# Self-driving floor scrubber for indoor sites

**Who and why**
- Shops, clinics and schools cannot staff nightly floor cleaning. They need a robot that scrubs and dries hard floors by itself, among people.
- Dealers install and service it. Cleaners fill, empty and clean it daily.

**Work**
- Scrub at least 400 mm wide, at up to 1 m/s
- Keep at least 20 kg on the brushes until they are worn out
- Carry 30 l of clean and 24 l of recovered water; the water should last as long as the charge
- 24 V supply, 500 W mean draw, 3 h of work per charge

**Site**
- Pass a 900 mm passage; turn round in a 1,200 mm aisle
- At most 900 long, 850 wide and 1,200 mm high; at most 170 kg empty
- Climb and hold on 4.6° (8 %) ramps with both tanks full
- Wet floors, detergent, spills while filling; no marks on the floor

**Safety**
- When power is cut at 1 m/s on the level, stop within 0.5 m
- See people, shelves and stair edges; a 50 N push on the nose must stop it
- Can be pushed by hand when switched off; one handle grip takes 400 N

**Must fit**
- Our charging dock: two contacts on the robot's side, 278 and 299 mm above the floor
- Dealers' stock of 22 mm control devices (IEC 60947-5-1)

**Service**
- Brushes and drying tool come off without tools
- Dealers reach the electronics from outside, with hand tools

**Business**
- 3,000 a year
- Factory cost at most €7,000; all tooling at most €1 million
- We build cleaning machines from sheet metal and mouldings. We cannot cast polyurethane, and final assembly is by hand.

# The design

## What the limits ask

I expect 152 kg empty, before cables and hoses. A cleaner may refill before emptying, so I size for 54 l aboard, about 208 kg.

- Ramp: 208 × 9.81 × sin 4.6° = 164 N, or 8.2 N·m on each of two 200 mm wheels.
- Water: at 0.17 l/min per brush, two brushes use 61 l in 3 h. Only 30 l is aboard.
- Aisle: the robot must turn about its own axle, with its nose close to it.

Right and left below are as seen from in front.

## Fitting the work under 900 mm

| Choice | Taken | Alternative | Why it loses |
|---|---|---|---|
| Brushes | Two 228 mm discs, deck 253 mm long | One 400 mm disc | Its deck would be 425 mm long and the robot 982 mm |
| Wheel drive | Motors inside the wheels | Inboard gear motors, 165 mm long each | They fill 330 of the 349 mm between the wheel rails, where the 113 mm wide lift links run |
| Water for 3 h | Filter and reuse | A second 30 l in the same footprint | Adds 285 mm of height: 1,335 mm |
| Tanks | Rotational moulding | Blow moulding | Dearer moulds; the tooling money goes to the covers |

From front to rear come a caster, deck, drive wheels, a sprung caster and, curved round it, the squeegee. The battery lies on the base plate, with the tanks on a shelf above. Its case, 320 × 175 × 190 mm, has room for 75 Ah: five by eight round cells of 15 Ah, 33 mm across and 140 high. The robot is 810 long, 753 wide over the squeegee's rollers and 1,050 mm high.

## Staying on its drive wheels

Each hub motor gives 11 N·m rated and 30 peak. On the ramp, 2.8 N·m a wheel is left for rolling and squeegee drag. Two 6005 bearings straddle the wheel's middle, about 0.5 kN each. If the wheels carried everything, 1,020 N × 42 mm would bend the axle to 92 MPa at its 17.6 mm relief, which has a 10.5 mm bore. Nut preload, notch and jolts come on top, so the axle's fatigue must be worked out before release. The tyre is rubber vulcanised onto the rim, since we cast no polyurethane.

At the foot of a ramp the rear caster, 248 mm behind the axle, must rise 248 × tan 4.6° = 20 mm. A fixed one would lift the drive wheels, so it rides on a plunger with 22 mm of travel.

Spring-applied brakes of 12 N·m give 240 N together. They close when drive power drops. A rear switch releases them from the battery for pushing.

## Steady pressure on a wearing brush

Parallel links keep the deck level. A self-locking 750 N actuator lifts it 40 mm off the floor; on the way down, the last 30 mm of its stroke compress two springs. Each spring is 1.28 N/mm and starts 18 mm compressed, so together they give 123 N. With about 16 kg of deck that makes 280 N, and still about 234 N after 18 mm of wear.

At a friction of 0.4, each disc needs 140 N × 0.4 × 0.092 m = 5.2 N·m; its gear motor gives 5.5 at 230 rpm. A hexagon drives the brush and magnets only hold it, so it pulls off by hand.

## Getting the water back

The squeegee is a curved channel between two rubber blades. It trails on a pivot and swings 25° each way. A second actuator lifts it, and soft springs let it follow the floor. Two star knobs in open slots hold it, so it pulls out if it snags.

The inlet is 835 mm up, which is 8.2 kPa of solid water; the blower makes 12. That vacuum pulls on a tank wall of 430 × 424 mm with 2.2 kN, so four moulded tunnels tie the walls together. A ball shuts the air off if water rises past the float switch. A pump returns the water through a mesh and two cartridges.

Each brush nozzle has a 0.8 mm orifice. At 0.17 l/min the water leaves at 5.6 m/s, which takes at least 1.6 m of head. That outweighs the difference in tube height, so both brushes get water.

The clean tank stands in a tray whose drains lead spills past the electrics to the floor.

## Seeing first, touching last

A lidar looks out of a slot 141 to 171 mm above the floor. Depth cameras, a colour camera and two ultrasonic sensors cover what it misses; one depth camera tilts 30° down for stair edges. The bumper slides 12 mm and releases two switches after 3. Its springs then give 2 × 0.82 × 19 = 31 N. Full speed carries 104 J, far beyond the bumper, so the robot must already be creeping when it touches. With anything close ahead, the controller must hold it to 0.1 m/s, from which, on the level, the brakes need 4 of the 9 mm that are left. Down a ramp they would need 14, so there it must hold 0.05 m/s, which takes 3. That leaves about 5 mm for the delay of switches and brakes, or 0.05 s at 0.1 m/s; whether they act in that time is to be tested.

## Pieces and how we make them

| Pieces | Material | Process | What it asks |
|---|---|---|---|
| Base plate, shelf, bulkhead, mast, links | S235 | Laser, bend, powder coat | 4.76 and 6.35 mm sheet takes threads directly; tenons locate the welds |
| Outer covers | ABS, PC-ABS | Injection moulding | Mostly 3 to 3.6 mm walls, draft, holes a size wide |
| Tanks | HDPE | Rotational moulding, routed openings | 5 mm walls, large radii |
| Deck plate | Stainless 304, as it stays wet | Laser | Flat, no bends |
| Squeegee beam, hub covers | A380 | Die casting; covers then turned | Draft; stock on bearing seats |
| Rims, axles | S235, 42CrMo4 | Turning; axle also milled and ground | Round sections |
| Deck skirt, guards, bumper lip | EPDM | Rubber moulding | Open shapes |
| Blades | Natural rubber | Die cutting | Flat 3 mm sheet |
| Brush backs | PP | Injection moulding | Cored underside |

Motors, brakes, actuators, pumps, blower, battery, sensors and controls are bought. A folding pedal sits at the rear.

## Leads that move

The 8.5 mm wheel lead passes through the axle's 10.5 mm bore. The main harness goes through the bulkhead, under the shelf and up the mast. The deck has free spans, and the beacon's lead twists along the lid hinge. The suction hose lies in a wave that gives slack for lift and swing.

## Building and reaching it

We weld the frame, then add wheels, front caster and bumper slider, the two lifts, pumps and battery, shelf and tanks. Bulkhead, mast, rear caster and covers follow.

In service the front shell pulls off four magnets, and the electronics box opens with screws. Two wing studs free the bumper, and the brushes slide out at the front. Filters are reached under the lid.

## Check against the brief

- **Scrub width:** met, 460 mm. Unpressed tufts leave a 4 mm gap in the middle; whether pressure closes it is to be tested.
- **Speed:** not shown; 1 m/s takes 95 rpm at the wheels, which the hub motors' data must confirm under load.
- **Brush load:** met by estimate, about 24 kg on flat floors when worn. At the foot of a ramp worn brushes drop up to 12 mm more, which leaves 157 + 2 × 1.28 × 18 = 203 N, or 20.7 kg; springs 4 mm shorter would leave just under 20. The deck's 16 kg is an estimate, so that load has to be weighed; if it falls short, longer, softer springs must go in. Each disc needs 5.2 of its motor's 5.5 N·m, at a friction still to be measured. Over a ramp's crest new brushes, pressed 10 mm further, need 5.6: the motor's overload must be confirmed, or a stronger one fitted.
- **Water aboard:** about 30 and 24 l by calculation, with no margin; to be measured. Lasting the charge is to be tested: for 3 h, just over half of what is laid down must come back.
- **500 W mean:** missed by the sum. At a friction of 0.4 the brush shafts take 250 W and the blower up to 280 W, which is 530 W before the wheels turn; both must average less. Their driver must run them slower, at speeds worked out from a full power budget; the mean draw, and whether floors still get clean and dry, are then to be tested.
- **3 h:** missed until the draw comes down to 500 W. With a tenth kept for brake release, the battery then lasts 24 × 75 × 0.9 / 500 = 3.2 h; 60 Ah would last 2.6. The run time is to be tested.
- **Size, passage:** met, with 73 mm free each side in the passage.
- **Turning:** met; the nose corner sweeps a 1.0 m circle.
- **Mass:** open, by estimate 152 of 170 kg before cables and hoses; their weight has to be added up.
- **Ramp:** holding met, 24 N·m of brakes against 16. Climbing is within the motors' peak; whether 11 N·m a wheel is enough while scrubbing, and the grip on wet floors, are to be tested.
- **Stop:** 0.43 m by calculation on the level once the brakes grip; the rest of the 0.5 m gives them 0.07 s to close; their delay and wet grip are to be tested. Down a ramp it would be about 1.4 m, so the controller must allow only 0.5 m/s there, which takes 0.34 m.
- **Obstacles and stairs:** to be tested.
- **Nose push:** met by calculation at the middle, 31 N plus friction; at the corners the slider may bind, to be tested.
- **Pushing, handle:** the rear switch frees the brakes, but brushes left down drag with 280 × 0.4 = 112 N, so the push needed has to be measured. On the handle, 400 N × 108 mm bends the mast's neck, 125 mm of 6.35 mm plate beside the hose window, to 51 MPa; the twist from pushing one grip adds up to about 40. S235 yields at 235. Leaning down on a grip, and its joints, are still to be calculated.
- **Dock, 22 mm devices:** met, with contacts 278 and 299 mm up and 22.3 mm holes.
- **Spills, detergent, floor marks:** to be tested; the tyres need non-marking rubber, and the A380 beam a finish that stands alkaline detergent.
- **Tool-free removal, access:** met; changing single blades takes a key.
- **Cost, tooling, 3,000 a year:** not costed. Rotational moulds, a sheet-metal frame and bought drives serve them; sixteen cover moulds don't. Prices at that volume must first show €7,000 and €1 million kept.

The squeegee is wider than the body, so it meets door frames first; rollers and the swing are my answer. The rear plunger could bind at a sharp sill, which also needs a test.

The model below still has a blower and brushes sized for full speed. I won't release it before the power budget closes.

design.py (build123d, millimetres) builds the pieces and their assembly, and ends with product, the parts list, where each made piece names the folder of its shop programs. Part 1 of 6:

FILE: design.py
"""Autonomous floor scrubbing robot: two hub drives, a twin-disc deck, a trailing squeegee, two tanks and moulded covers.

The robot drives toward -y. Covers and frame plates that exist once are drawn where they stand; the collar and the lid are drawn in HEAD.
An outline is a list of corners (u, v) or (u, v, radius); both() completes a half outline about u = 0.
"""
import math
from functools import cache

from build123d import *


SUB = Mode.SUBTRACT
SIDES = (1, -1)
UP, DOWN, RIGHT, LEFT, REAR, FRONT = (0, 0, 1), (0, 0, -1), (1, 0, 0), (-1, 0, 0), (0, 1, 0), (0, -1, 0)
FAR = 600

# Sheet gauges and their inside bend radii
T1, T2, T3, T5, T6, T10 = 1.52, 1.9, 3.04, 4.76, 6.35, 9.53
BEND_R = {T1: 2, T2: 2, T3: 3.5, T5: 6, T6: 8}
EDGE_BREAK = 0.3  # on the cut edges of base plate, handle plate and squeegee carrier, which hands meet
CLEARANCE = {3: 3.4, 4: 4.5, 5: 5.5, 6: 6.6, 8: 9}
PITCH = {3: 0.5, 4: 0.7, 5: 0.8, 6: 1, 8: 1.25, 10: 1.5, 12: 1.75, 20: 1.5, 22: 1.5, 30: 2, 38: 2, 70: 3}
PILOT, WIDE_PILOT = 3.4, 4.4  # for 4.2 and 5.5 screws in plastic

# Skin: sections (height at y = 0, tilt, half width, front, rear, fullness in front, fullness behind)
WIDEST_Y = 20
HEAD_TILT = 22
HULL = [(100, 0, 296, -382, 335, 2.9, 4.5), (250, 1, 293, -376, 335, 2.85, 4.5), (400, 4, 288, -368, 333, 2.75, 4.4), (560, 10, 281, -354, 326, 2.6, 4.2),
        (720, 16, 267, -333, 313, 2.35, 3.7), (873, HEAD_TILT, 247, -300, 295, 2.15, 3), (950, 25, 235, -280, 284, 2.1, 2.7)]
HULL_TOP = HULL[5]
HEAD = Plane((0, 0, 881.6), RIGHT, (0, -math.sin(math.radians(HEAD_TILT)), math.cos(math.radians(HEAD_TILT))))
SHELL_TOP = -8.5  # in HEAD
SHELL_WALL, WALL, SMALL_WALL = 3.6, 3, 2.5
INSIDE_R, COVE_R, SMALL_COVE_R = 2, 1.5, 1  # where the walls of a moulding meet, out of sight
OUTSIDE_R = INSIDE_R + SHELL_WALL
GAP, COLLAR_GAP = 0.6, 3  # seams between covers, and under the collar
SLOT_LOW, SLOT_HIGH = 141, 171  # the lidar looks out between these heights
FRONT_SEAM_Y, REAR_SEAM_Y = -20, 245
SIDE_SEAM = [(-297, SLOT_HIGH), (-262, 290, 700), (-195, 420, 500), (-110, 520, 300), (FRONT_SEAM_Y, 570), (110, 628, 500), (REAR_SEAM_Y, 655)]  # (y, z)
PANEL = [(0, 150), (120, 150), (81, 497, 16), (0, 497)]
PANEL_BEVEL = [(0, 150), (196, 150), (136, 521, 60), (0, 521)]  # a like outline, 76 further out at the foot, 55 at the upper corners, and 24 higher
PANEL_SINK = 8
PANEL_FLOOR = Plane((0, -361.5, SLOT_HIGH), RIGHT, (0, -1, 0.055))
BAND = [(0, 646), (12, 646), (98, 650, 34), (126, 746, 50), (170, 785), (170, 900), (0, 900)]
BAND_SINK, SCOOP_SINK, PLINTH_SINK, BAND_RIM = 2, 23, 15, 7
SCOOP = [(0, 705), (88, 712, 45), (137, 766), (137, 900), (0, 900)]
PLINTH_HALF, PLINTH_TOP = 74, 751
TAB_NOTCH = [(168, 160), (216, 160), (214, 185, 3), (171, 185, 3)]
APERTURE_Z, APERTURE_D, APERTURE_Y = 510, 14, -345
WINDOW_Z, WINDOW_W, WINDOW_H = 679, 74, 42
WINDOW_FACE, PANE_T, PANE_GAP, WINDOW_LEDGE = Plane((0, -313.5, WINDOW_Z), RIGHT, (0, -4, 1)), 2, 1.5, 4
SONAR_X, SONAR_Z, SONAR_Y = 67, 685, -299
POD = [(236, 872), (292, 796, 5), (245, 738), (200, 738), (200, 872)]  # (x, z)
POD_Y, POD_HALF = 60, 52
POD_FACE = Plane((278, POD_Y, 778.7), REAR, (58, 0, -47))
REAR_LOW = 150
REAR_CAMERA_Z, REAR_FIELD_Y, DRAIN_BOSS = 884, 284, 30
DOCK_Y, DOCK_X = 70, 285
DOCK = [(DOCK_Y - 52, 182, 14), (DOCK_Y + 52, 182, 14), (DOCK_Y + 52, 402, 14), (DOCK_Y - 52, 402, 14)]
CONTACT_Z, PIP_Z, DOCK_FACE = (278, 299), (371, 394), 301
CONTACT_D, CONTACT_H, CONTACT_STUD, LUG_T = 12, 5, 37, 1.7
WASHER_T, NUT_H, DISC_SPRING = 1.6, 5.2, (6.2, 12.5, 0.7)  # M6; the disc spring's cone of 0.3 is pressed flat
RELEASE_AT, CHARGE_SOCKET_AT, PANEL_BOSS, PANEL_HOLE = (-145, 318, 780), (200, 330, 330), 48, 22.3  # brake release and charging socket, to IEC 60947-5-1

# Skirts and bumper: sections (height, share of the wall by which the inside lies lower, half width, front, rear, fullness in front and behind)
SKIRT_LOW, ARCH_Y, ARCH_Z = 58, 56, 125
SKIRT = [(20, 0, 296.2, -290, 335, 5.2, 4.5), (121, 0.3, 295, -290, 335, 5.2, 4.5), (SLOT_LOW, 0.3, 294.5, -380, 335, 2.9, 4.5), (200, 0, 294, -378, 335, 2.9, 4.5)]
SKIRT_NOSE_X, SKIRT_TAB_X, SKIRT_FRONT = 186, 171.5, -266.5
SKIRT_CHEEK = [(205, 110), (310, 104), (310, 144.5), (205, 138.5)]  # (x, z); it closes the skirt's front behind the bumper's upper corner
RUB_RAIL = [(-70, 63, 3), (46, 63, 3), (46, 95, 8), (-70, 95, 8)]
BUMPER_LOW, BUMPER_TOP, BUMPER_MID = 57, 140, -255
BUMPER = [(50, 0, 255, -399), (66, 0, 245, -394), (117, 0.3, 238, -391), (133, 0.7, 230, -378), (BUMPER_TOP, 1, 220, -360)]
BUMPER_FACET = Plane((0, -392, 108), RIGHT, (0, -32, 34))
BUCKLE_X, BUCKLE_Y = 111, -366
BUMPER_PAD = (64, -346, 40, 22)  # x, y, width, length
LIP_LOW, LIP_FLARE, LIP_ROOT, LIP_PITCH, LIP_LAP = 42, 9, 10, 24, 5
GUARD_LOW, GUARD_FLARE, GUARD_ROOT, GUARD_LAP = 44, 9, 8, 8
WHISKER_Y, WHISKER_T = -245, 3

# Head, in HEAD: ovals (height, share of the wall, half width, front, rear, widest at, fullness)
LID_LOW, LID_TOP = -6, 64
LID = [(-22, 0, 229.5, -325.5, 268, 15, 2.1), (55, 0.45, 198, -241, 238, 0, 2.05), (LID_TOP, 1, 186, -221, 220, 0, 2.05)]
GUTTER = (231, -313, 285, 18, 2.15)
GUTTER_FLOOR = -12
COLLAR_MOUTH = (200, -232, 214, 0, 2.3, 3.2)
COLLAR_NOTCH = [(0, -261), (94, -259), (104, -247), (136, -226), (141, -245), (138, -340), (0, -340)]
LID_NOTCH = [(0, -40), (72.5, -40), (72.5, -7.5), (64.5, -5, 6), (52, 42, 8), (0, 42)]
TRAY = [(0, -62), (116, -62, 5), (116, 86, 5), (0, 86)]
TRAY_DEPTH, TRAY_RIBS = 6, 12
LEDGE = [(0, -100), (129, -100, 8), (129, -76, 8), (0, -76)]
BEACON_V = 149
EYE_X, EYE_Z, EYE_D, EYE_FLOOR = 26, 804, 27, -245
EYE_POCKET = [(0, 780), (36, 780, 6), (51, 800, 4), (46, 821, 3), (0, 821)]
EYE_MASK, MASK_H = [(0, 783.5), (33, 783.5, 6), (46.5, 801, 3), (37, 819, 8), (17, 819, 8), (10, 814, 5), (0, 814)], 1.5
FACE_PLATE, FACE_SINK = [(0, 745), (28, 745), (57, 758, 24), (57, 784), (48, 800), (0, 800)], 0.6
DOME_POCKET = [(0, 756), (23, 756, 6), (30, 765, 12), (30, 784), (0, 784)]
DOME_Z, DOME_FLOOR, DOME_BOSS, DOME_STUD, BLOCK_LOW = 776, -262, 36, (12, 10), 752

# Lid hinge and gas spring, in HEAD
LID_OPEN = 80
HINGE = Vector(0, 270, 26)
HINGE_HALF, SPACER_L, ARM_HALF, ARM_TOP, STRUT_X = 41, 5, 47, 51, 44
STRUT_FOOT, STRUT_HEAD = Vector(STRUT_X, 234, 15), Vector(STRUT_X, 106, 28)  # 14 off the hinge when shut, 35 when open
STRUT_TUBE, STRUT_PISTON = (20, 108), 6  # from its head
LID_STOP_R, LID_STOP_ANGLE = 20, 250
LID_STOP = HINGE + Vector(0, LID_STOP_R, 0).rotate(Axis.X, LID_STOP_ANGLE)

# Handle and console
HANDLE_Z, GRIP_Y, GRIP_D, GRIP_WALL, GRIP_FROM, GRIP_HALF = 915, 388, 25.4, 1.5, 90, 249
CONTROL_X, CONTROL_Y, CONTROL_Z = 150, 314, 975  # stop button and key stand in the open, on a ledge each side of the screen
YOKE_LOW = HANDLE_Z + T6
YOKE = [(0, 308), (112, 305, 60), (191, 274, 60), (239, 215, 6), (259, 215, 8), (259, 405, 12), (222, 405, 8), (222, 338, 16), (108, 338, 10), (108, 405, 12), (0, 405)]
YOKE_FRONT = [(0, 900), (275, 900), (275, 953), (210, CONTROL_Z, 30), (102, CONTROL_Z, 6), (90, 1050, 14), (0, 1050)]
YOKE_FACET = Plane((254, 215, 951), z_dir=(-0.2, -1, 1))
SCREEN_FACE = Plane((0, 372, 1006), LEFT, (0, 2, 1))

# Frame
BASE_Z = 205
BASE_TOP = BASE_Z + T6
BASE = [(0, -358), (100, -356, 60), (170, -330, 60), (222, -280, 60), (262, -180, 60), (272, -90, 60), (272, 200, 60), (250, 270, 40), (200, 312, 40), (34, 312, 10), (18, 317, 10), (0, 317)]
SHELF_Z = 450
SHELF_TOP = SHELF_Z + T6
SHELF_HALF, SHELF_LIP, SHELF_SCREW_Z = 262, 28, 426
BULKHEAD_FRONT, DIVIDER_Y, MAST_Y = -246, 55, 262  # their front faces
BULKHEAD_Y, MAST_BACK = BULKHEAD_FRONT + T5, MAST_Y + T6
DIVIDER_HALF, MAST_HALF, TRESTLE_X, TRESTLE_HALF, TRESTLE_SCREW_X = 232, 105, 196, 128, 236
PORTAL_HALF, PORTAL_TOP = 97, 423  # the battery slides out through the right trestle
CLEAT_HALF, CLEAT_SCREW_Z, CLEAT_SCREWS = 84, 228, (-70, 0, 70)
TAB_HOLES = (190, 152)
COVER_TABS = [(204, -278), (258, -150), (268, -70), (262, 205)]  # (outer face x, y)
REAR_TAB = (150, 308)
RAIL_X = 184

# What is welded on edge has tenons, which locate it in slots: each is x, y, and its sizes along them
TENON_L, TENON_PLAY = 5, 0.25
TAB_TENONS, RAIL_TENONS, LUG_TENONS = [(-T6 / 2, 0, T6, 14)], [(-T10 / 2, s * 45, T10, 24) for s in SIDES], [(0, 0, T6, 16)]
HANGER_TENONS, PEDAL_TENONS = [(-T6 / 2, 39, T6, 46)], [(0, 284, T6, 24)]
CLEAT_TENONS, STOP_TENONS = [(s * 50, T6 / 2, 24, T6) for s in SIDES], [(s * 76, 0, 12, T6) for s in SIDES]
TRESTLE_TENONS = [(TRESTLE_X + T6 / 2, s * (PORTAL_HALF + TRESTLE_HALF) / 2, T6, 16) for s in SIDES]
DIVIDER_TENONS = [(s * 180, DIVIDER_Y + T5 / 2, 30, T5) for s in SIDES]

# The cameras stand on the frame, and look out through the covers
CAMERA_SCREW_X, WIDE_CAMERA_T, BRACKET_HALF = 18, 11, 25
POD_TILT, POD_ROOT, POD_REACH = 39, 747.5, 50.5  # of the bracket: its bend's angle and height, and from there to the camera
CLIFF_TILT, CLIFF_ROOT, CLIFF_REACH, CLIFF_CAMERA = 30, 729, 64, (56, 26, 20)  # it sees the floor from 0.4 m before the bumper, and so a stair's edge
HEAD_CAMERA, HEAD_BRACKET_X, HEAD_BRACKET_Z, HEAD_SCREW_Y = (88, 30, 18), 39, 759, -229.5
DOCKING_POST_X = 16

# Drive wheels and caster
TRACK_HALF, AXLE_Y, WHEEL_R, TYRE_W = 226, 70, 100, 72
RIM_OD, RIM_ID, RIM_HALF, RIM_PCD, RIM_TAP = 160, 142, 28, 151, 10
BEARING_ID, BEARING_OD, BEARING_W, BEARING_AT, RIB_BORE, SEAL_Z = 25, 47, 12, 13, 41, 28  # 6005 and a 25 x 47 x 7 seal
AXLE_SEAT, AXLE_THREAD, AXLE_FLATS, AXLE_BORE, AXLE_END = 30.04, 20, 17, 10.5, -66  # the seat is 0.04 tight in the stator
COVER_T, COVER_BOSS, COVER_OUT, COVER_BORE, ENCODER_SEAT = 4, 55, 8, 46.97, 54  # the bore is N7
AXLE_SHOULDER, AXLE_COLLAR, RELIEF_D, KEY_FLOOR = RAIL_X - TRACK_HALF, 32, 17.6, 12
CABLE_SLOT, AXLE_KEY = (-10.5, 27, 10), (6, 10, 5)  # middle, length, width
FIXED_SEAT, CLIP_GROOVE, CIRCLIP_T = 25.01, (23.9, 1.3), 1.2  # the inner bearing sits on k5, between the collar and a circlip to DIN 471
FLOATING_SEAT, WAVE_GAP = 24.98, 1  # the outer bearing slides on the axle, against a wave washer
SPIGOT_L, RIM_LEAD, ORING, ORING_Z, ORING_GROOVE = 7, 1, (138, 2), 24.4, (139, 2.7)  # the cord is squeezed by a quarter
BRAKE_SCREW_R, BRAKE_DISC_Z, BRAKE_DISC_T, BRAKE_AIR, BRAKE_LUG_R, BRAKE_LUG_W = 38, -23.5, 2.6, 0.2, 62.5, 8
WHEEL_LEAD_D, WHEEL_LEAD_Z = 8.5, BASE_Z - 5.8  # 3 x 1.5 mm2, 2 x 0.35 for the brake, 8 signal cores and a screen
WHEEL_LEAD = [(185, -262), (185, -70), (122, -7), (122, AXLE_Y)]  # its corners under the base plate, outside the brush motor
CLIP_REACH = 11
CASTER_Y, CASTER_H, CASTER_D, CASTER_TRAIL = -318, 100, 75, 24
REAR_CASTER_H, REAR_CASTER_D, REAR_CASTER_TRAIL = 67, 50, 20
REAR_CASTER_Y = 298
NOSE_TOP, SLOT_WALL_Y, LIDAR_Y = CASTER_H + T10, -288, -335
WALL_TENONS, NOSE_TENONS = ([(s * x, SLOT_WALL_Y + T6 / 2, 24, T6) for s in SIDES] for x in (100, 130))

# The rear caster rides on a plunger. Its spring (155 to 260 N) keeps the nose down on a start, and gives the 20 that the foot of a 4.6 degree ramp takes
CASTER_TRAVEL, PLUNGER_D, PLUNGER_PLAY, PLUNGER_TAP = 22, 16, 0.05, 16
CASTER_WIRE, CASTER_SPRING_OD, CASTER_COILS, CASTER_FREE = 3.5, 34, 10, 159
POST_D, POST_BORE, POST_COLLAR, POST_SPIGOT_L, SEAT_WASHER_T, END_WASHER_T = 25, 18, (34.925, 10), 7, 3, 2
POST_FLANGE, POST_FLANGE_D, POST_BUSH_L = 1, 24, 17  # bushes to ISO 3547; they stand far apart and near the wheel, so the plunger slides at a sill
PLUNGER_LOW = REAR_CASTER_H + SEAT_WASHER_T
POST_LOW, POST_TOP = PLUNGER_LOW + CASTER_TRAVEL + POST_FLANGE, BASE_Z + POST_SPIGOT_L
PLUNGER_TOP, CASTER_FITTED = POST_TOP + POST_FLANGE, BASE_Z - POST_COLLAR[1] - PLUNGER_LOW

# The bumper rides on a slider, which two springs hold forward. There it keeps two switches pressed; 3 of its travel let them go, as would a broken spring or lead
# It reports a touch at a creep: lidar, cameras and sonars slow the robot before it gets so near
SLIDER_TOP, SLIDER_SLOT_Y, BUMPER_TRAVEL = NOSE_TOP + T6, -313, 12
BUMPER_BACK = SKIRT_FRONT - BUMPER_TRAVEL - 1
SLIDER_BAR, SLIDER_BAY, NUB_X, NUB_Y = (-319, -303), 70, 41, -322
TANG_X, TANG_W, TANG_L, TANG_ROOT = 88, 6.5, 22, -324
BUMPER_WIRE, BUMPER_SPRING_OD, BUMPER_COILS, BUMPER_FREE = 1, 12, 8, 52
SWITCH_AT, SWITCH_T, SWITCH_HOLES = (52, NUB_Y - 9.6), 10.3, ((-11.1, 5.15), (11.1, -5.15))  # V3 microswitch
LEVER_PIVOT, LEVER_PRESSED, LEVER_SWING = (-11.5, 8.2), 1.2, 5.7

# Openings for cables, each lined with a grommet: width, height, corner
HARNESS_WAY, BOX_WAY, BASE_WAY, WALL_WAY = (72, 140, 10), (96, 36, 10), (120, 28, 12), (44, 20, 8)

# Lifts: each hangs on two parallel links
LINK, LINK_LOW, LINK_GAP, LIFT, PRESS = 120, 125, 45, 40, 30  # of the actuator's 70, the last 30 squeeze the springs: 18 for the tufts' wear and bend, and 12 for the foot of a ramp
DECK_GIVE = PRESS + 10  # new brushes ride over a ramp's crest
SQUEEGEE_LIFT, SQUEEGEE_PRESS = 24, 26  # so pressed, the squeegee follows the floor 26 up and down, as the foot and crest of a 4.6 degree ramp ask
DECK_PIVOT_Y, SQUEEGEE_PIVOT_Y = 24, 54
DECK_UP, SQUEEGEE_UP = LIFT, 21
LINK_HEIGHTS, SQUEEGEE_DROP = (LINK_LOW, LINK_LOW + LINK_GAP), LIFT / 2  # the squeegee's links hang lower, and lie level when it works
TOWER_HALF, TOWER_Z, TOWER_REACH, LUG_H = 50, 77, 58, 25
PIN_D, PIN_L, BUSH_D, BUSH_FLANGE, END_PLAY = 8, 8, 10, 1, 0.7
PILLAR_X, PILLAR_D, PILLAR_L, PILLAR_SPIGOT, PILLAR_TAP, GUIDE_L = 44, 15.875, 140, (10, 6), 14, 80
SHORT_PILLAR_L = PILLAR_L - LIFT + SQUEEGEE_LIFT
SPRING_WIRE, SPRING_OD, SPRING_COILS, SPRING_FREE, SPRING_FITTED = 1.6, 16, 15, 90, GUIDE_L - T6 - WASHER_T
SOFT_WIRE, SOFT_OD, SOFT_COILS, SOFT_FREE, SOFT_FITTED = 1, 12.4, 16, 88, GUIDE_L - T6  # the squeegee's
DECK_RISE, SQUEEGEE_RISE = DECK_UP - LIFT / 2, SQUEEGEE_UP + SQUEEGEE_DROP - LIFT / 2
DECK_PIN_Y = DECK_PIVOT_Y - math.sqrt(LINK**2 - DECK_RISE**2)
SQUEEGEE_PIN_Y = SQUEEGEE_PIVOT_Y + math.sqrt(LINK**2 - SQUEEGEE_RISE**2)
DECK_Y, SQUEEGEE_ACTUATOR_Y = DECK_PIN_Y - TOWER_REACH, SQUEEGEE_PIN_Y + TOWER_REACH

# Deck, with heights as it stands on the floor
DISC_X, DISC_R, DECK_R = 116, 114, 122
DECK_Z = TOWER_Z - T5
HUB_LOW, HUB_FLANGE, HUB_TOP, HUB_D, HUB_HEX, BRUSH_SHAFT = 46, 58, 68, 63, 30, 14
BACK_TOP, BACK_LOW, TUFT_IN, TUFT_OUT = HUB_FLANGE - T3, 32, 65, 108
HUB_NECK, KEY_W, KEY_DEPTH, MAGNET, MAGNET_R = 36, 5, 9.3, (12, 3), 24.5
DRIP_R, DRIP_HOLES, WEIR_R, WEIR_TOP, BRUSH_SCREW_R, MOTOR_PCD = 59, 12, 62, 50, 37, 70
WAIST_R, DECK_SKIRT_LOW = 40, 18
NOZZLE_BORE = 0.8

# Squeegee, about the centre of its arc, with heights as it stands on the floor
ARC_Y, BEAM_IN, BEAM_OUT, BEAM_ANGLE = -128, 480, 520, 45.2
BEAM_LOW, BEAM_TOP, BEAM_WALL, BLADE_T = 12, 40, 3.5, 3
BEAM_MID = (BEAM_IN + BEAM_OUT) / 2
BLADE_TOP, BLADE_SCREW_Z, BLADE_SCREW_ANGLES = 38, 27, (-41, -25, -8, 8, 25, 41)
STRIP_T, STRIP_W, STRIP_EDGE = 1.5, 22.225, 0.5  # the blades' straps are round-edged strip, 7/8 inch wide
END_SCREW_Z, END_PAD = (19, 32), 7
KNOB_ANGLE, BUFFER_AT, ROLLER_AT, ROLLER_D = 15.5, (488.5, 42.5), (513, 44.5), 34  # radius and angle
SWING, SWING_STOP, SWING_PLAY = 25, (26, 68), 0.3
CARRIER_Z = TOWER_Z - SWING_PLAY - BUSH_FLANGE - T6
SQUEEGEE_CASTER, TRAILING_H, TRAILING_D, TRAILING_TRAIL = (138, 282), 60, 40, 15
BLADE_BITE = 3  # the blades bend this far before the casters bear; the casters' stems set it
SUCTION_D, SPIGOT_TOP = 32, 80

# Pedal
PEDAL_X, PEDAL_Y, PEDAL_Z, PEDAL_HALF, PEDAL_L, PEDAL_FOLD = -170, 370, 222, 44.6, 88, 100
PEDAL_LUG_X, PEDAL_RISE = 32, 14

# Tanks and what stands under them
TANK_HALF, TANK_WALL, TANK_EDGE, NECK_H = 215, 5, 18, 14
CLEAN = [(0, -232), (TANK_HALF, -232, 100), (TANK_HALF, 46, 30), (0, 46)]
RECOVERY = [(0, 62), (TANK_HALF, 62, 30), (TANK_HALF, 257, 60), (0, 257)]
CLEAN_LOW, CLEAN_TOP, RECOVERY_TOP, FULL_LEVEL, OVERFLOW_L = SHELF_TOP + WALL, 756, 880, 797, 285  # at 24 l the float stops the blower; over 30 l the clean water runs off
TUNNELS, TUNNEL_D, TUNNEL_WAIST, TUNNEL_EDGE = [(s * 70, z) for s in SIDES for z in (590, 720)], 38, 29, 8  # they tie the recovery tank's wide walls together against the vacuum
CLEAN_MOUTH, RECOVERY_MOUTH = (0, -103, 190, 0), (0, 171, 104, 236)  # x, y, bore, and the span between its round ends
TANK_STRAP_Y, STRAP_GAP, PAD_T, TANK_PAD_X, BATTERY_PAD_X = (20, 92), 6.5, 10, 178, 138
STRAP_W, STRAP_T, STRAP_R, STRAP_END = 25.4, 3.175, 3.5, 10  # flat bar 1 x 1/8 inch
FILTER_X, FILTER_Y, PORT_D, WASHER_SET = 45, -116, 22, 1.6  # sealing washers of 2 are squeezed to this
CLEAN_OUTLET, CLEAN_PLUG, CLEAN_FLOAT, CLEAN_INLET = (144, -128), (-48, -40), (-152, -128), (0, FILTER_Y)  # none lies over the battery's terminals
CLEAN_OVERFLOW, OVERFLOW_OUTLET, TUBE_D, SPILL_HOSE = (-38, -174), (-215, -174), 12, (19, 23)  # the overflow takes a filling hose's 18 l/min
CLEAN_PORTS = (CLEAN_OUTLET, CLEAN_INLET, CLEAN_PLUG, CLEAN_FLOAT, CLEAN_OVERFLOW)
ELBOW_DROP, ELBOW_REACH, BARB_DROP, BARB_REACH = 22, 26, 24, 32
RECOVERY_OUTLET, TRANSFER_PORT, DRAIN_PORT, FULL_FLOAT_Y, FLOAT_REACH = (48, 142), (-48, 142), (145, 171), 135, 35  # all three ports lie under the mouth
INLET_Z, INLET_D, HOSE_Y = 835, 38, 287.5
BLOWER, BLOWER_EAR_R, BLOWER_EAR_T, GASKET_T = (-140, 176), 73, 4, 6
STANDPIPE_D, STANDPIPE_WALL, STANDPIPE_LOW, STANDPIPE_TOP = 40, 2.4, 440, 853
BALL_D, BALL_X, BALL_SEAT_D, BALL_SEAT_Z, CAGE_FLOOR, CAGE_WINDOW = 40, 54, 30, -4, -104, 26  # from the standpipe's top; the ball rests 60 under its seat, in still air
BALL_REST = CAGE_FLOOR + BALL_D / 2
BALL_TRAVEL = BALL_SEAT_Z - math.sqrt(BALL_D**2 - BALL_SEAT_D**2) / 2 - BALL_REST
EXHAUST, EXHAUST_D, EXHAUST_END = (-10, 66, -42), 34, 20  # from the blower: the root of its outlet, and that outlet's size and length
BATTERY, BATTERY_Y, BATTERY_STRAP_Y = (320, 175, 190), 5, -22
PUMPS, PUMP_FOOT = [(112, 192), (214, 192)], (60, 110)
CANISTER, CANISTER_AT = (96, 56, 118), (112, TANK_STRAP_Y[0], CLEAN_TOP + STRAP_GAP + STRAP_T)  # under the lid
SPEAKER, CONTACTOR, FUSE, VALVE = (144, -292, 56, 56, 24), (-236, 16, 44, 68, 56), (-236, -64, 32, 68, 30), (226, -166, 40, 60, 30)  # x, y, width, length, height
CHARGE_DIODE = (236, -112, 52, 36, 26)

# The clean tank stands in a tray, sealed to bulkhead and divider, which leads what is spilt past the electrics to the floor
SPILL_HALF, SPILL_H, SEAL_GAP, SPILL_SEAL = TANK_HALF + 6, 42, 4, (380, 10)  # its foam seals are squeezed by a third
SPILL_FRONT, SPILL_REAR = BULKHEAD_Y + SEAL_GAP, DIVIDER_Y - SEAL_GAP
SPILL = [(0, SPILL_FRONT), (SPILL_HALF, SPILL_FRONT, 30), (SPILL_HALF, SPILL_REAR, 30), (0, SPILL_REAR)]
PORT_WELL, PORT_RING, SHELF_PORT_D = 58, (37, 51), 60  # a well under each port holds a foam ring, and locates the tray in the shelf
SPILL_DRAINS, SPILL_OUTLETS, SPILL_SPIGOT_L = [(s * 200, -203) for s in SIDES], [(s * 204, -216) for s in SIDES], 28

# Electronics box, on the bulkhead's front
BOX_HALF, BOX_LOW, BOX_HIGH, BOX_DEPTH = 175, 252, 446, 60
BOX_Z = (BOX_LOW + BOX_HIGH) / 2
BOX_FLOOR = BULKHEAD_FRONT - T2
COMPUTER, WHEEL_DRIVER, BRUSH_DRIVER, CONVERTER = (-102, 392, 108, 84, 44), (-102, 302, 108, 72, 32), (82, 302, 68, 72, 32), (140, 302, 34, 72, 20)  # x, z, width, height, depth
ROUTER = (0, 580, 104, 68, 24)
UNIT_FOOT, UNIT_NOTCH, SOCKET_W, SOCKET_H = 3, 12, 8, 3
BOARD_AT, BOARD, BOARD_T, BOARD_LIFT, BOARD_EDGE = (99, 390), (120, 88), 1.6, 8, 4.5
SOCKETS = {"stop": (-51, 20), "supply": (-51, -1), "converter": (-51, -16),
           "recycle pump": (-40, 36), "dosing pump": (-28, 36), "valve": (-16, 36), "contactor": (-4, 36), "beacon": (8, 36), "deck lift": (24, 36), "squeegee lift": (42, 36),
           "clean float": (-42, -36), "recovery float": (-31, -36), "left bumper": (-20, -36), "right bumper": (-9, -36), "left sonar": (4, -36), "right sonar": (18, -36), "CAN": (36, -36)}  # on the board
MAGNET_T, MAGNET_X, PEG_HOLE = 7, 95, 9
TIES = [(232, 80, 152, 55), (468, 60, 136, 45)]  # height, standoff, shell screws at x, panel screws at x


# ---------------------------------------------------------------- Drawing aids

def both(half):
    """A whole outline from the half at u >= 0."""
    return [*half, *((-c[0], *c[1:]) for c in reversed(half) if c[0])]


def oblong(u, v, width, height, radius=0):
    return [(u + a * width / 2, v + b * height / 2, radius) for a, b in ((-1, -1), (1, -1), (1, 1), (-1, 1))]


def outline(corners, inset=0):
    """A closed wire of lines and arcs through the corners, moved in by inset."""
    points = [Vector(c[0], c[1]) for c in corners]
    hand = math.copysign(1, sum(a.cross(b).Z for a, b in zip(points, points[1:] + points[:1])))
    turns = []
    for k, corner in enumerate(corners):
        u, v = (points[k] - points[k - 1]).normalized(), (points[(k + 1) % len(points)] - points[k]).normalized()
        angle = math.atan2(u.cross(v).Z, u.dot(v))
        if abs(angle) > 1e-6:
            at = points[k] + Vector(UP).cross(u + v) * (hand * inset / (1 + u.dot(v)))
            radius = max(corner[2] - inset * hand * math.copysign(1, angle), 0.5) if corner[2:] and corner[2] else 0
            reach = radius * math.tan(abs(angle) / 2)
            turns.append((at - u * reach, u, at + v * reach))
    edges = []
    for (start, way, end), following in zip(turns, turns[1:] + turns[:1]):
        if (end - start).length > 1e-6:
            edges.append(Edge.make_tangent_arc(start, way, end))
        if (following[0] - end).length > 1e-6:
            edges.append(Edge.make_line(end, following[0]))
    return Wire(edges)


def profile(corners, inset=0):
    face = Face(outline(corners, inset))
    return face if face.normal_at().Z > 0 else -face


def across(axis, at):
    """The plane square to "x", "y" or "z" at that coordinate, or a given plane moved along its normal."""
    return axis.offset(at) if isinstance(axis, Plane) else {"x": Plane.YZ.offset(at), "y": Plane.XZ.offset(-at), "z": Plane.XY.offset(at)}[axis]


def prism(axis, corners, start, end, inset=0):
    a, b = across(axis, start), across(axis, end)
    return Solid.extrude(a * profile(corners, inset), b.origin - a.origin)


def drafted(axis, corners, *levels):
    """An outline carried through levels (coordinate, inset)."""
    return Solid.make_loft([across(axis, at) * outline(corners, inset) for at, inset in levels], ruled=True)


def half_space(plane):
    return prism(plane, oblong(0, 0, 4 * FAR, 4 * FAR), 0, 2 * FAR)


def beyond(point, way):
    return half_space(Plane(point, z_dir=way))


def spun(corners):
    """An outline (radius, z) turned about z."""
    return Solid.revolve(Plane.XZ * profile(corners), 360, Axis.Z)


def stretched(corners, span):
    """An outline (radius, z) that begins and ends on the axis, turned about two upright axes a span apart along x."""
    if not span:
        return spun(corners)
    end = Pos(span / 2, 0) * Solid.revolve(Plane.YZ * profile(corners), 180, Axis((0, 0, 0), DOWN))
    return prism("x", both(corners), -span / 2, span / 2) + end + end.rotate(Axis.Z, 180)


def tenons(plan, z, way):
    """They stand up (1) or down (-1) from that height."""
    return [prism("z", oblong(*each), z, z + way * TENON_L) for each in plan]


def mortises(plan, *places):
    return [place * prism("z", oblong(*each), -FAR, FAR, -TENON_PLAY / 2) for place in places or [Pos()] for each in plan]


def peg(place, d, start, end, draft=0):
    """A round body on the z axis of a place, d across at start, widening toward end by the draft."""
    grown = d / 2 + abs(end - start) * math.tan(math.radians(draft))
    plane = Plane((0, 0, start), z_dir=(0, 0, end - start))
    return place * (Solid.make_cone(d / 2, grown, abs(end - start), plane) if draft else Solid.make_cylinder(d / 2, abs(end - start), plane))


def seat(x, y, z, way):
    """Where a screw's head bears; way points out of the head."""
    return Location(Plane((x, y, z), x_dir=REAR if way[0] else RIGHT, z_dir=way))


def holes(seats, d, depth=22):
    return [peg(place, d, 0.5, -depth) for place in seats]


def polar(radius, angle):
    """A point at an angle from +y toward +x."""
    return radius * math.sin(math.radians(angle)), radius * math.cos(math.radians(angle))


def blind_thread(d, depth):
    """A tapped hole down from z = 0, drilled 3 deeper."""
    core = (d - PITCH[d]) / 2
    return spun([(0, -depth - 3 - 0.6 * core), (core, -depth - 3), (core, -depth), (d / 2, -depth), (d / 2, 1), (0, 1)])


def flange(plane, a, b, t, shape, angle=90):
    """A bend and its flange on the edge a to b of a sheet that lies on the plane, left of that edge. A positive angle folds up.
    shape: the flat length, or an outline (along the edge from a, from the end of the bend)."""
    a, b = plane.from_local_coords(a), plane.from_local_coords(b)
    run, length = (b - a).normalized(), (b - a).length
    out = run.cross(plane.z_dir)
    axis = Axis(a + plane.z_dir * (BEND_R[t] + t if angle > 0 else -BEND_R[t]), -run if angle > 0 else run)
    edge = Face(Wire.make_polygon([a, b, b + plane.z_dir * t, a + plane.z_dir * t]))
    corners = shape if isinstance(shape, list) else [(0, 0), (length, 0), (length, shape, t), (0, shape, t)]
    leaf = prism(Plane(a, run, run.cross(out)), corners, 0, -t)
    return [Solid.revolve(edge, abs(angle), axis), leaf.rotate(axis, abs(angle))]


def setback(t):
    """From the start of a square bend to the outer face of its flange."""
    return BEND_R[t] + t


def channel(plane, half, start, end, t, shape, angle=90):
    """A web on the plane from v = start to end, between two like flanges with their outer faces at u = +-half. shape: (v, from the end of the bend)."""
    edge = half - setback(t)
    side = flange(plane, (edge, start), (edge, end), t, [(v - start, *rest) for v, *rest in shape], angle)
    return [prism(plane, oblong(0, (start + end) / 2, 2 * edge, end - start), 0, t), *side, *(part.mirror(Plane(plane.origin, z_dir=plane.x_dir)) for part in side)]


def rod(d, start, end, x=0, y=0):
    return peg(Pos(x, y), d, start, end)


def hexagon(flats):
    return [polar(flats / math.sqrt(3), 30 + 60 * k) for k in range(6)]


def round_about(radius, count, first=0):
    return [polar(radius, first + 360 * k / count) for k in range(count)]


def four(u, v):
    return [(a * u, b * v) for a in SIDES for b in SIDES]


def oval(half, front, rear, mid, n_front, n_rear=None, inset=0, seam=90):
    """Points round a full oval, from the angle seam on, moved in by inset."""
    points = []
    for k in range(48):
        c, s = math.cos(t := math.radians(seam + 7.5 * k)), math.sin(t)
        n, reach = (n_rear or n_front, rear - mid) if s > 0 else (n_front, mid - front)
        r = (abs(c) ** n + abs(s) ** n) ** (-1 / n)
        normal = Vector(math.copysign(abs(c) ** (n - 1), c) / half, math.copysign(abs(s) ** (n - 1), s) / reach).normalized()
        points.append(Vector(half * r * c, mid + reach * r * s) - normal * inset)
    return points


def ring(points, z):
    """A smooth level outline through the points, in four quarters."""
    points, quarter = [Vector(p.X, p.Y, z) for p in points * 2], len(points) // 4
    ways = [(after - before) / 2 for before, after in zip(points[-1:] + points, points[1:])]
    return Wire([Edge.make_spline(points[k:k + quarter + 1], [ways[k], ways[k + quarter]], parameters=list(range(quarter + 1)), scale=False) for k in range(0, 4 * quarter, quarter)])


def tilted_ring(points, z, tilt):
    slope = math.tan(math.radians(tilt))
    return Wire([Edge.make_spline([Vector(p.X, p.Y, z + p.Y * slope) for p in points], periodic=True, parameters=list(range(len(points) + 1)))])


def moulding(forms):
    """What the melt fills: the outer form less the room that the core takes."""
    outer, room = forms
    with BuildPart() as piece:
        add(outer)
        add(room, mode=SUB)
    return piece.part


def eased(form, radius, low=-FAR):
    """A form with all its edges rounded, but for those that stay under that height."""
    return form.fillet(radius, [edge for edge in form.edges() if edge.bounding_box().max.Z > low])


def mirrored(forms):
    return tuple(form.mirror(Plane.YZ) for form in forms)



ON_HEAD = Location(HEAD)
WELL_D, WELL_WALL, WELL_FLOOR, WELL_R = 12, 2.5, 3, 1
SIDE_COVER_SEATS = {s: [*(seat(s * (x + WELL_FLOOR), y, TAB_HOLES[0], (s, 0, 0)) for x, y in (COVER_TABS[0], *COVER_TABS[2:])),
                        *(seat(s * (SHELF_HALF + WELL_FLOOR), y, SHELF_SCREW_Z, (s, 0, 0)) for y in (-90, 185))] for s in SIDES}
SKIRT_SEATS = {s: [seat(s * (x + WELL_FLOOR), y, TAB_HOLES[1], (s, 0, 0)) for x, y in COVER_TABS[1:]] for s in SIDES}
SHOULDER_SEATS = {s: [seat(s * (DIVIDER_HALF + WELL_FLOOR), DIVIDER_Y + 18, z, (s, 0, 0)) for z in (700, 856)] for s in SIDES}
REAR_COVER_SEATS = [place for s in SIDES for place in (seat(s * REAR_TAB[0], REAR_TAB[1] + WELL_FLOOR, TAB_HOLES[0], REAR), seat(s * 74, MAST_BACK + WELL_FLOOR, 812, REAR))]
TIE_Y = [BULKHEAD_FRONT - length - MAGNET_T for _, length, _, _ in TIES]  # the ties' back faces
SHELL_TIE_SEATS = [seat(s * tie[2], y, tie[0], REAR) for tie, y in zip(TIES, TIE_Y) for s in SIDES]
PANEL_TIE_SEATS = [seat(s * tie[3], y, tie[0], REAR) for tie, y in zip(TIES, TIE_Y) for s in SIDES]
STANDOFF_SEATS = [seat(s * MAGNET_X, BULKHEAD_FRONT, tie[0], FRONT) for tie in TIES for s in SIDES]
BAND_SEATS = [seat(s * 98, BULKHEAD_Y, 700, REAR) for s in SIDES]
CLIFF_LEAF = Pos(0, BULKHEAD_FRONT - setback(T2), CLIFF_ROOT) * Rot(180 + CLIFF_TILT, 0, 0) * Pos(0, 0, setback(T2))  # the bracket's underside, with y forward
CLIFF_BRACKET_SEATS = [seat(s * CAMERA_SCREW_X, BULKHEAD_FRONT - T2, CLIFF_ROOT + 11, FRONT) for s in SIDES]
CLIFF_SCREW_AT = CLIFF_REACH - 18
CLIFF_CAMERA_SEATS = [CLIFF_LEAF * seat(s * CAMERA_SCREW_X, CLIFF_SCREW_AT, -T2, DOWN) for s in SIDES]
POD_BRACKETS = [Location(Plane((s * DIVIDER_HALF, POD_Y, POD_ROOT), (0, s, 0), (s, 0, 0))) for s in SIDES]
POD_FOOT_HOLES = {s: [Pos(s * 15, v, T2) for v in (-10, -28)] for s in SIDES}  # a pair for each side of the robot
POD_BRACKET_SEATS = [bracket * place for bracket, s in zip(POD_BRACKETS, SIDES) for place in POD_FOOT_HOLES[s]]
POD_LEAF = Pos(0, 0, setback(T2)) * Rot(POD_TILT, 0, 0) * Pos(0, POD_REACH, -BEND_R[T2])
WIDE_CAMERAS = [*(bracket * POD_LEAF for bracket in POD_BRACKETS), seat(0, MAST_BACK, REAR_CAMERA_Z, REAR)]  # at their backs
WIDE_CAMERA_SEATS = [camera * seat(s * CAMERA_SCREW_X, 0, -t, DOWN) for camera, t in zip(WIDE_CAMERAS, (T2, T2, T6)) for s in SIDES]
HEAD_CAMERA_LOW = EYE_Z - HEAD_CAMERA[1] / 2
HEAD_BRACKET_SEATS = [seat(s * HEAD_BRACKET_X, BULKHEAD_FRONT, HEAD_BRACKET_Z, FRONT) for s in SIDES]
HEAD_CAMERA_SEATS = [seat(s * HEAD_BRACKET_X, HEAD_SCREW_Y, HEAD_CAMERA_LOW - T3, DOWN) for s in SIDES]
DOCKING_POSTS = [seat(s * DOCKING_POST_X, BULKHEAD_FRONT, APERTURE_Z, FRONT) for s in SIDES]
BLOCK_GRIP = 14
BLOCK_SEATS = [seat(s * 48, BULKHEAD_FRONT - BLOCK_GRIP, DOME_Z, FRONT) for s in SIDES]
COLLAR_SEATS = [seat(s * x, v, GUTTER_FLOOR, UP) for x, v in ((84, -247), (208, 30)) for s in SIDES]  # in HEAD, as the next three
HINGE_SEATS = [seat(s * 22, v, GUTTER_FLOOR + T5, UP) for v in (231, 246) for s in SIDES]
ARM_SEATS = [seat(s * 31, v, ARM_TOP - T3, DOWN) for v in (101, 206) for s in SIDES]
LID_FEET = [seat(s * 182, -180, GUTTER_FLOOR, DOWN) for s in SIDES]
YOKE_SEATS = [seat(s * x, y, YOKE_LOW + WELL_FLOOR, UP) for x, y in ((200, 306), (240.5, 350)) for s in SIDES]
HANDLE_SEATS = [seat(x, MAST_BACK + T6, 942, REAR) for x in (-55, 0, 55)]
BUCKLE_SEATS = [seat(s * BUCKLE_X, BUCKLE_Y, SLIDER_TOP + WALL, UP) for s in SIDES]
SLIDER_PINS = [seat(s * BUCKLE_X, SLIDER_SLOT_Y, NOSE_TOP, UP) for s in SIDES]
BUMPER_SPRINGS = [seat(s * TANG_X, TANG_ROOT, NOSE_TOP + T6 / 2, REAR) for s in SIDES]
CONTACT_SEATS = [seat(DOCK_FACE, DOCK_Y, z, RIGHT) for z in CONTACT_Z]
CONTROL_SEATS = [seat(s * CONTROL_X, CONTROL_Y, CONTROL_Z, UP) for s in SIDES]
REAR_PANEL_SEATS = RELEASE_SEAT, CHARGE_SOCKET_SEAT = [seat(*at, REAR) for at in (RELEASE_AT, CHARGE_SOCKET_AT)]
DRAIN_CLIP_SEAT = seat(DRAIN_PORT[0], 318, FULL_LEVEL + 30, REAR)  # the hose's mouth hangs above the full level

FACING = Plane((0, 0, 0), LEFT, REAR)  # upright sheets across the robot lie on this, moved along y
CASTER_HOLES = four(30.75, 25.75)
CASTER_SEATS = [seat(x, CASTER_Y + y, CASTER_H - 2.5, DOWN) for x, y in CASTER_HOLES]
LIDAR_SEATS = [seat(s * 20, LIDAR_Y, BASE_TOP, UP) for s in SIDES]
SWITCHES = [Pos(s * SWITCH_AT[0], SWITCH_AT[1], NOSE_TOP + SWITCH_T / 2) * Rot(0, 90 + 90 * s, 0) * Pos(0, 0, -SWITCH_T / 2) for s in SIDES]  # levers to the rear, terminals inward
SWITCH_SEATS = [Pos(s * (SWITCH_AT[0] - x), SWITCH_AT[1] + y, NOSE_TOP + SWITCH_T) for s in SIDES for x, y in SWITCH_HOLES]
BULKHEAD_SEATS = [seat(x, BULKHEAD_FRONT, CLEAT_SCREW_Z, FRONT) for x in CLEAT_SCREWS]
MAST_SEATS = [seat(x, MAST_BACK, CLEAT_SCREW_Z, REAR) for x in CLEAT_SCREWS]
SHELF_SEATS = [place for s in SIDES for place in (seat(s * 186, BULKHEAD_FRONT, SHELF_SCREW_Z, FRONT), seat(s * 70, MAST_BACK, SHELF_SCREW_Z, REAR),
                                                 seat(s * TRESTLE_SCREW_X, -TANK_STRAP_Y[1], SHELF_TOP, UP))]
TANK_STRAP_SEATS = [seat(s * TRESTLE_SCREW_X, y, SHELF_TOP + STRAP_T, UP) for y in TANK_STRAP_Y for s in SIDES]
BATTERY_SCREW_X = 180
BATTERY_SEATS = [seat(s * BATTERY_SCREW_X, BATTERY_STRAP_Y, BASE_TOP + STRAP_T, UP) for s in SIDES]
BATTERY_HAT = (BATTERY[0] / 2 + 1, BATTERY[2] + STRAP_GAP, BATTERY_SCREW_X)  # half width and height inside, screws at x
CLEAN_HAT, RECOVERY_HAT = ((half, top - SHELF_TOP + STRAP_GAP, TRESTLE_SCREW_X) for half, top in ((SPILL_HALF + 2, CLEAN_TOP), (TANK_HALF + 3, RECOVERY_TOP)))
STRAP_PADS = [Pos(s * x, y, top + (STRAP_GAP - PAD_T) / 2) for x, y, top in ((BATTERY_PAD_X, BATTERY_STRAP_Y, BASE_TOP + BATTERY[2]), (TANK_PAD_X, TANK_STRAP_Y[0], CLEAN_TOP), (TANK_PAD_X, TANK_STRAP_Y[1], RECOVERY_TOP))
              for s in SIDES]
BLOWER_EARS = round_about(BLOWER_EAR_R, 3, 90)
BLOWER_SEATS = [seat(BLOWER[0] + x, BLOWER[1] + y, SHELF_Z - BLOWER_EAR_T, DOWN) for x, y in BLOWER_EARS]
TANK_PORTS = [(CLEAN_OUTLET, CLEAN_LOW, 0), (CLEAN_INLET, CLEAN_LOW, -90), (CLEAN_PLUG, CLEAN_LOW, 0), (RECOVERY_OUTLET, SHELF_TOP, -90), (TRANSFER_PORT, SHELF_TOP, 180),
              (CLEAN_OVERFLOW, CLEAN_LOW, -90)]  # with the floor's height, and the way of the hose, from +y
BOX_POSTS = [seat(x, BOX_FLOOR, BOX_Z + z, FRONT) for x, z in four(BOX_HALF - 10, (BOX_HIGH - BOX_LOW) / 2 - 10)]
BOARD_HOLES = four(BOARD[0] / 2 - BOARD_EDGE, BOARD[1] / 2 - BOARD_EDGE)
ON_BOARD = seat(BOARD_AT[0], BOX_FLOOR - BOARD_LIFT, BOARD_AT[1], FRONT)

BOARD_POSTS = [ON_BOARD * Pos(x, y, -BOARD_LIFT) for x, y in BOARD_HOLES]
HARNESS_OPENING, BASE_OPENING = seat(0, BOX_FLOOR, BOX_Z - 12, FRONT), seat(0, -263, BASE_TOP, UP)
BOX_OPENINGS = [seat(0, BOX_FLOOR - 30, z, way) for z, way in ((BOX_HIGH, UP), (BOX_LOW, DOWN))]
WALL_OPENINGS = [seat(x, SLOT_WALL_Y, z, FRONT) for x, z in ((28, 124), (-28, 124), (0, 188))]
FULL_FLOAT = seat(-TANK_HALF, FULL_FLOAT_Y, FULL_LEVEL, RIGHT)  # beside the standpipe, so that a slope doesn't deceive it
CABLE_CLIPS = [Pos(s * x, y, WHEEL_LEAD_Z) * Rot(0, 0, 90 + s * turn) for s in SIDES
               for x, y, turn in ((110, WHEEL_LEAD[0][1], 0), (WHEEL_LEAD[0][0], -140, -90), (WHEEL_LEAD[-1][0], 22, 90))]  # x points to the screw
CLIP_SEATS = [clip * seat(CLIP_REACH, 0, BASE_Z - WHEEL_LEAD_Z - 2, DOWN) for clip in CABLE_CLIPS]

SIDE_TABS = [Rot(0, 0, turn) * Pos(x, way * y) for turn, way in ((0, 1), (180, -1)) for x, y in COVER_TABS]
REAR_TABS = [Pos(s * REAR_TAB[0], REAR_TAB[1]) * Rot(0, 0, 90) for s in SIDES]
RAILS = [Pos(s * RAIL_X, AXLE_Y, WHEEL_R) * Rot(0, 0, 90 - 90 * s) for s in SIDES]
HANGERS, CLEATS = [Pos(x, 0) for x in (TOWER_HALF, T6 - TOWER_HALF)], [Pos(0, y) for y in (BULKHEAD_Y, MAST_Y - T6)]
TRESTLES, PEDAL_LUGS = [Rot(0, 0, turn) for turn in (0, 180)], [Pos(PEDAL_X + s * PEDAL_LUG_X, 0) for s in SIDES]
BATTERY_STOPS = [Pos(0, BATTERY_Y + s * (BATTERY[1] / 2 + 1 + T6 / 2)) for s in SIDES]


def opening(place, way):
    return place * prism("z", oblong(0, 0, *way), 1, -10)


def unit_feet(width, length):
    """A cased unit is screwed down at two opposite corners."""
    return [(s * (width - UNIT_NOTCH) / 2, s * (length - UNIT_NOTCH) / 2) for s in SIDES]


def on_base(unit):
    return Pos(*unit[:2], BASE_TOP)


def in_box(unit, y=BOX_FLOOR):
    return seat(unit[0], y, unit[1], FRONT)


BASE_UNIT_SEATS = [on_base(unit) * Pos(x, y, UNIT_FOOT) for unit in (CONTACTOR, FUSE, CHARGE_DIODE, SPEAKER, VALVE, *((*at, *PUMP_FOOT) for at in PUMPS)) for x, y in unit_feet(*unit[2:4])]
BOX_UNIT_SEATS = [in_box(unit) * Pos(x, y, UNIT_FOOT) for unit in (COMPUTER, WHEEL_DRIVER, BRUSH_DRIVER, CONVERTER) for x, y in unit_feet(*unit[2:4])]
ROUTER_SEATS = [in_box(ROUTER, BULKHEAD_FRONT) * Pos(x, y, UNIT_FOOT) for x, y in unit_feet(*ROUTER[2:4])]

RIM_HOLES = round_about(RIM_PCD / 2, 6)
BRAKE_HOLES, BRAKE_LUGS = round_about(BRAKE_SCREW_R, 4, 45), [Rot(0, 0, 60 * k) for k in range(6)]
TOWER_HOLES = [(0, 0), SWING_STOP, (-SWING_STOP[0], SWING_STOP[1]), (0, 32)]  # y from the links' pins
MOTOR_SEATS = [seat(s * DISC_X + x, y, DECK_Z, DOWN) for s in SIDES for x, y in round_about(MOTOR_PCD / 2, 4, 45)]  # on the deck, as the next three
TOWER_SEATS = [seat(x, TOWER_REACH - y, DECK_Z, DOWN) for x, y in TOWER_HOLES]
DECK_SKIRT_SEATS = [seat(s * (DISC_X + x), y, TOWER_Z + WALL, UP) for s in SIDES for x, y in (polar(DECK_R - 9, a) for a in (-10, 55, 125, 190))]
NOZZLES = [Pos(s * (DISC_X + 40), -40, TOWER_Z) for s in SIDES]
BRUSH_HOLES = round_about(BRUSH_SCREW_R, 3)


def radial(radius, angle, z, way):
    """A seat on the squeegee's arc that faces outward (1) or inward (-1)."""
    return Rot(0, 0, -angle) * seat(0, radius, z, (0, way, 0))


FRONT_BLADE_R, REAR_BLADE_R = BEAM_IN - BLADE_T + 0.3, BEAM_OUT - 0.3  # their inner faces; both press on the beam's draft
FRONT_STRAP_R, REAR_STRAP_R = FRONT_BLADE_R - STRIP_T, REAR_BLADE_R + BLADE_T
FRONT_BLADE_SEATS = [radial(FRONT_STRAP_R, angle, BLADE_SCREW_Z, -1) for angle in BLADE_SCREW_ANGLES]
REAR_BLADE_SEATS = [radial(REAR_STRAP_R + STRIP_T, angle, BLADE_SCREW_Z, 1) for angle in BLADE_SCREW_ANGLES]
KNOB_SEATS = [seat(*polar(BEAM_MID, s * KNOB_ANGLE), CARRIER_Z + T6, UP) for s in SIDES]
ROLLER_SEATS, END_BUFFER_SEATS = ([seat(*polar(radius, s * angle), BEAM_TOP, UP) for s in SIDES] for radius, angle in (ROLLER_AT, BUFFER_AT))
BEAM_ENDS = [Rot(0, 0, -s * BEAM_ANGLE) * Location(Plane((0, BEAM_MID, 0), (0, s, 0), (s, 0, 0))) for s in SIDES]  # y is up, z outward
END_SEATS = [end * Pos(0, z, BLADE_T + T1) for end in BEAM_ENDS for z in END_SCREW_Z]


# ---------------------------------------------------------------- Covers: each is an outer form and the room of its core

@cache
def hull(inset=0, seam=90):
    """The body's skin, or a surface that far inside it."""
    return Solid.make_loft([tilted_ring(oval(half, front, rear, WIDEST_Y, n, m, inset, seam), z, tilt) for z, tilt, half, front, rear, n, m in HULL])


def wells(seats, reach=70):
    """Screw wells as the cavity forms them; their holes are a size wide, for the moulding's scatter."""
    return [peg(place, WELL_D, 0, reach, 1.5) for place in seats] + [peg(place, CLEARANCE[6], 1, -WELL_FLOOR - 1) for place in seats]


def slotted(place):
    """A screw hole that is long across the robot."""
    return place * prism("z", oblong(0, 0, 8.6, CLEARANCE[6], 3.2), 0.5, -WELL_FLOOR - 1)


def well_backs(seats, reach=70):
    return [peg(place, WELL_D + 2 * WELL_WALL, -WELL_FLOOR, reach, 1.5) for place in seats]


def bosses(seats, grip, pilot=PILOT, reach=55):
    """Screw bosses that begin a grip beyond the seats, cored right through."""
    return [peg(place, 2.5 * pilot, -grip, -grip - reach, 0.5) - peg(place, pilot - reach * 0.02, -grip - reach, 1 - grip, 0.6) for place in seats]


def behind_side_seam(gap):
    """All that lies behind and below the seam which climbs the side."""
    return prism("x", [(-300, 0), *SIDE_SEAM, (FAR, 655), (FAR, 0)], -FAR, FAR, gap)


def panel_recess(sink):
    return Solid.make_loft([PANEL_FLOOR.offset(out - sink) * outline([(x, z - SLOT_HIGH, *r) for x, z, *r in both(corners)], -sink / 4) for out, corners in ((0, PANEL), (18, PANEL_BEVEL))], ruled=True)


def tab_notches(inset):
    return [prism("y", [(s * x, *rest) for x, *rest in TAB_NOTCH], -FAR, -250, inset) for s in SIDES]


@cache
def front_shell_forms():
    above = half_space(HEAD.offset(SHELL_TOP))
    camera = seat(0, APERTURE_Y, APERTURE_Z, REAR)
    with BuildPart() as outer:
        add(hull())
        add([above, beyond((0, 0, SLOT_HIGH), DOWN), beyond((0, FRONT_SEAM_Y + 5, 0), REAR)], mode=SUB)
        add(panel_recess(0), mode=SUB)
        add(drafted("y", both(BAND), (-220, 0), (-350, -BAND_RIM * 1.2)) - hull(BAND_SINK / 2), mode=SUB)
        add([prism("y", both(PANEL), -FAR, -250, 1), prism("y", both(BAND), -FAR, -150), *tab_notches(0)], mode=SUB)
        add(peg(camera, APERTURE_D, 6, -30), mode=SUB)
    with BuildPart() as room:
        add(hull(SHELL_WALL))
        add([above, panel_recess(SHELL_WALL)], mode=SUB)
        add([*bosses(SHELL_TIE_SEATS, T3), peg(camera, 20, 0, -20, 1)], mode=SUB)
        add([behind_side_seam(-GAP / 2), beyond((0, FRONT_SEAM_Y - GAP / 2, 0), REAR)])
    return outer.part, room.part


def make_front_shell():
    return moulding(front_shell_forms())


@cache
def front_panel_forms():
    with BuildPart() as outer:
        add(hull(PANEL_SINK))
        add(prism("y", both(PANEL), -FAR, -250, 1 + GAP), mode=Mode.INTERSECT)
        add(beyond((0, 0, SLOT_HIGH), DOWN), mode=SUB)
    with BuildPart() as room:
        add(hull(PANEL_SINK + WALL))
        add(bosses(PANEL_TIE_SEATS, T3), mode=SUB)
    return outer.part, room.part


def make_front_panel():
    return moulding(front_panel_forms())


def scoop(wall):
    """The hollow in front of the camera block, with the plinth left standing."""
    with BuildPart() as hollow:
        add(drafted("y", both(SCOOP), (-230, 3 - wall), (-330, -3 - wall)))
        add(hull(SCOOP_SINK + wall), mode=SUB)
        add(drafted("y", oblong(0, 750, 2 * PLINTH_HALF, 200), (-240, wall - 2), (-300, wall + 2)) & hull(PLINTH_SINK + wall), mode=SUB)
    return hollow.part


def sonar_funnels(wall):
    return [Solid.make_loft([across("y", SONAR_Y + wall) * outline(oblong(s * SONAR_X, SONAR_Z, 16, 20, 2), -wall / 2),
                             across("y", SONAR_Y - 22) * outline(oblong(s * (SONAR_X + 4), SONAR_Z, 48, 48, 3), -wall)], ruled=True) for s in SIDES]


def window_seat(wall):
    return drafted("y", oblong(0, WINDOW_Z, WINDOW_W, WINDOW_H, 6), (-300, 0.3 - wall), (-330, -0.3 - wall)) & half_space(WINDOW_FACE.offset(-wall))


@cache
def sensor_band_forms():
    above = half_space(HEAD.offset(SHELL_TOP))
    with BuildPart() as outer:
        add(hull(BAND_SINK))
        add(prism("y", both(BAND), -FAR, -150, GAP), mode=Mode.INTERSECT)
        add([above, scoop(0), window_seat(0), *sonar_funnels(0)], mode=SUB)
        add(prism("y", oblong(0, PLINTH_TOP + 50, 2 * PLINTH_HALF - 4, 100), -FAR, -150), mode=SUB)
        add(prism("y", oblong(0, WINDOW_Z, WINDOW_W, WINDOW_H, 6), -FAR, -250, WINDOW_LEDGE), mode=SUB)
        add([prism("y", oblong(s * SONAR_X, SONAR_Z, 11, 15, 1), -FAR, -250) for s in SIDES], mode=SUB)
    with BuildPart() as room:
        add(hull(BAND_SINK + WALL))
        add([above, scoop(WALL), window_seat(SMALL_WALL), *sonar_funnels(WALL)], mode=SUB)
        add(bosses(BAND_SEATS, T5, WIDE_PILOT), mode=SUB)
    return outer.part, room.part


def make_sensor_band():
    return moulding(sensor_band_forms())


def make_window_pane():
    """Dark, but clear to the camera's infrared."""
    with BuildPart() as pane:
        with BuildSketch():
            RectangleRounded(WINDOW_W - 2 * PANE_GAP, WINDOW_H - 2 * PANE_GAP, 4.5)
        extrude(amount=PANE_T)
    return pane.part


def dock_seat(wall):
    return drafted("x", DOCK, (DOCK_X - wall, -1 - wall), (DOCK_X + 20, -2.5 - wall))
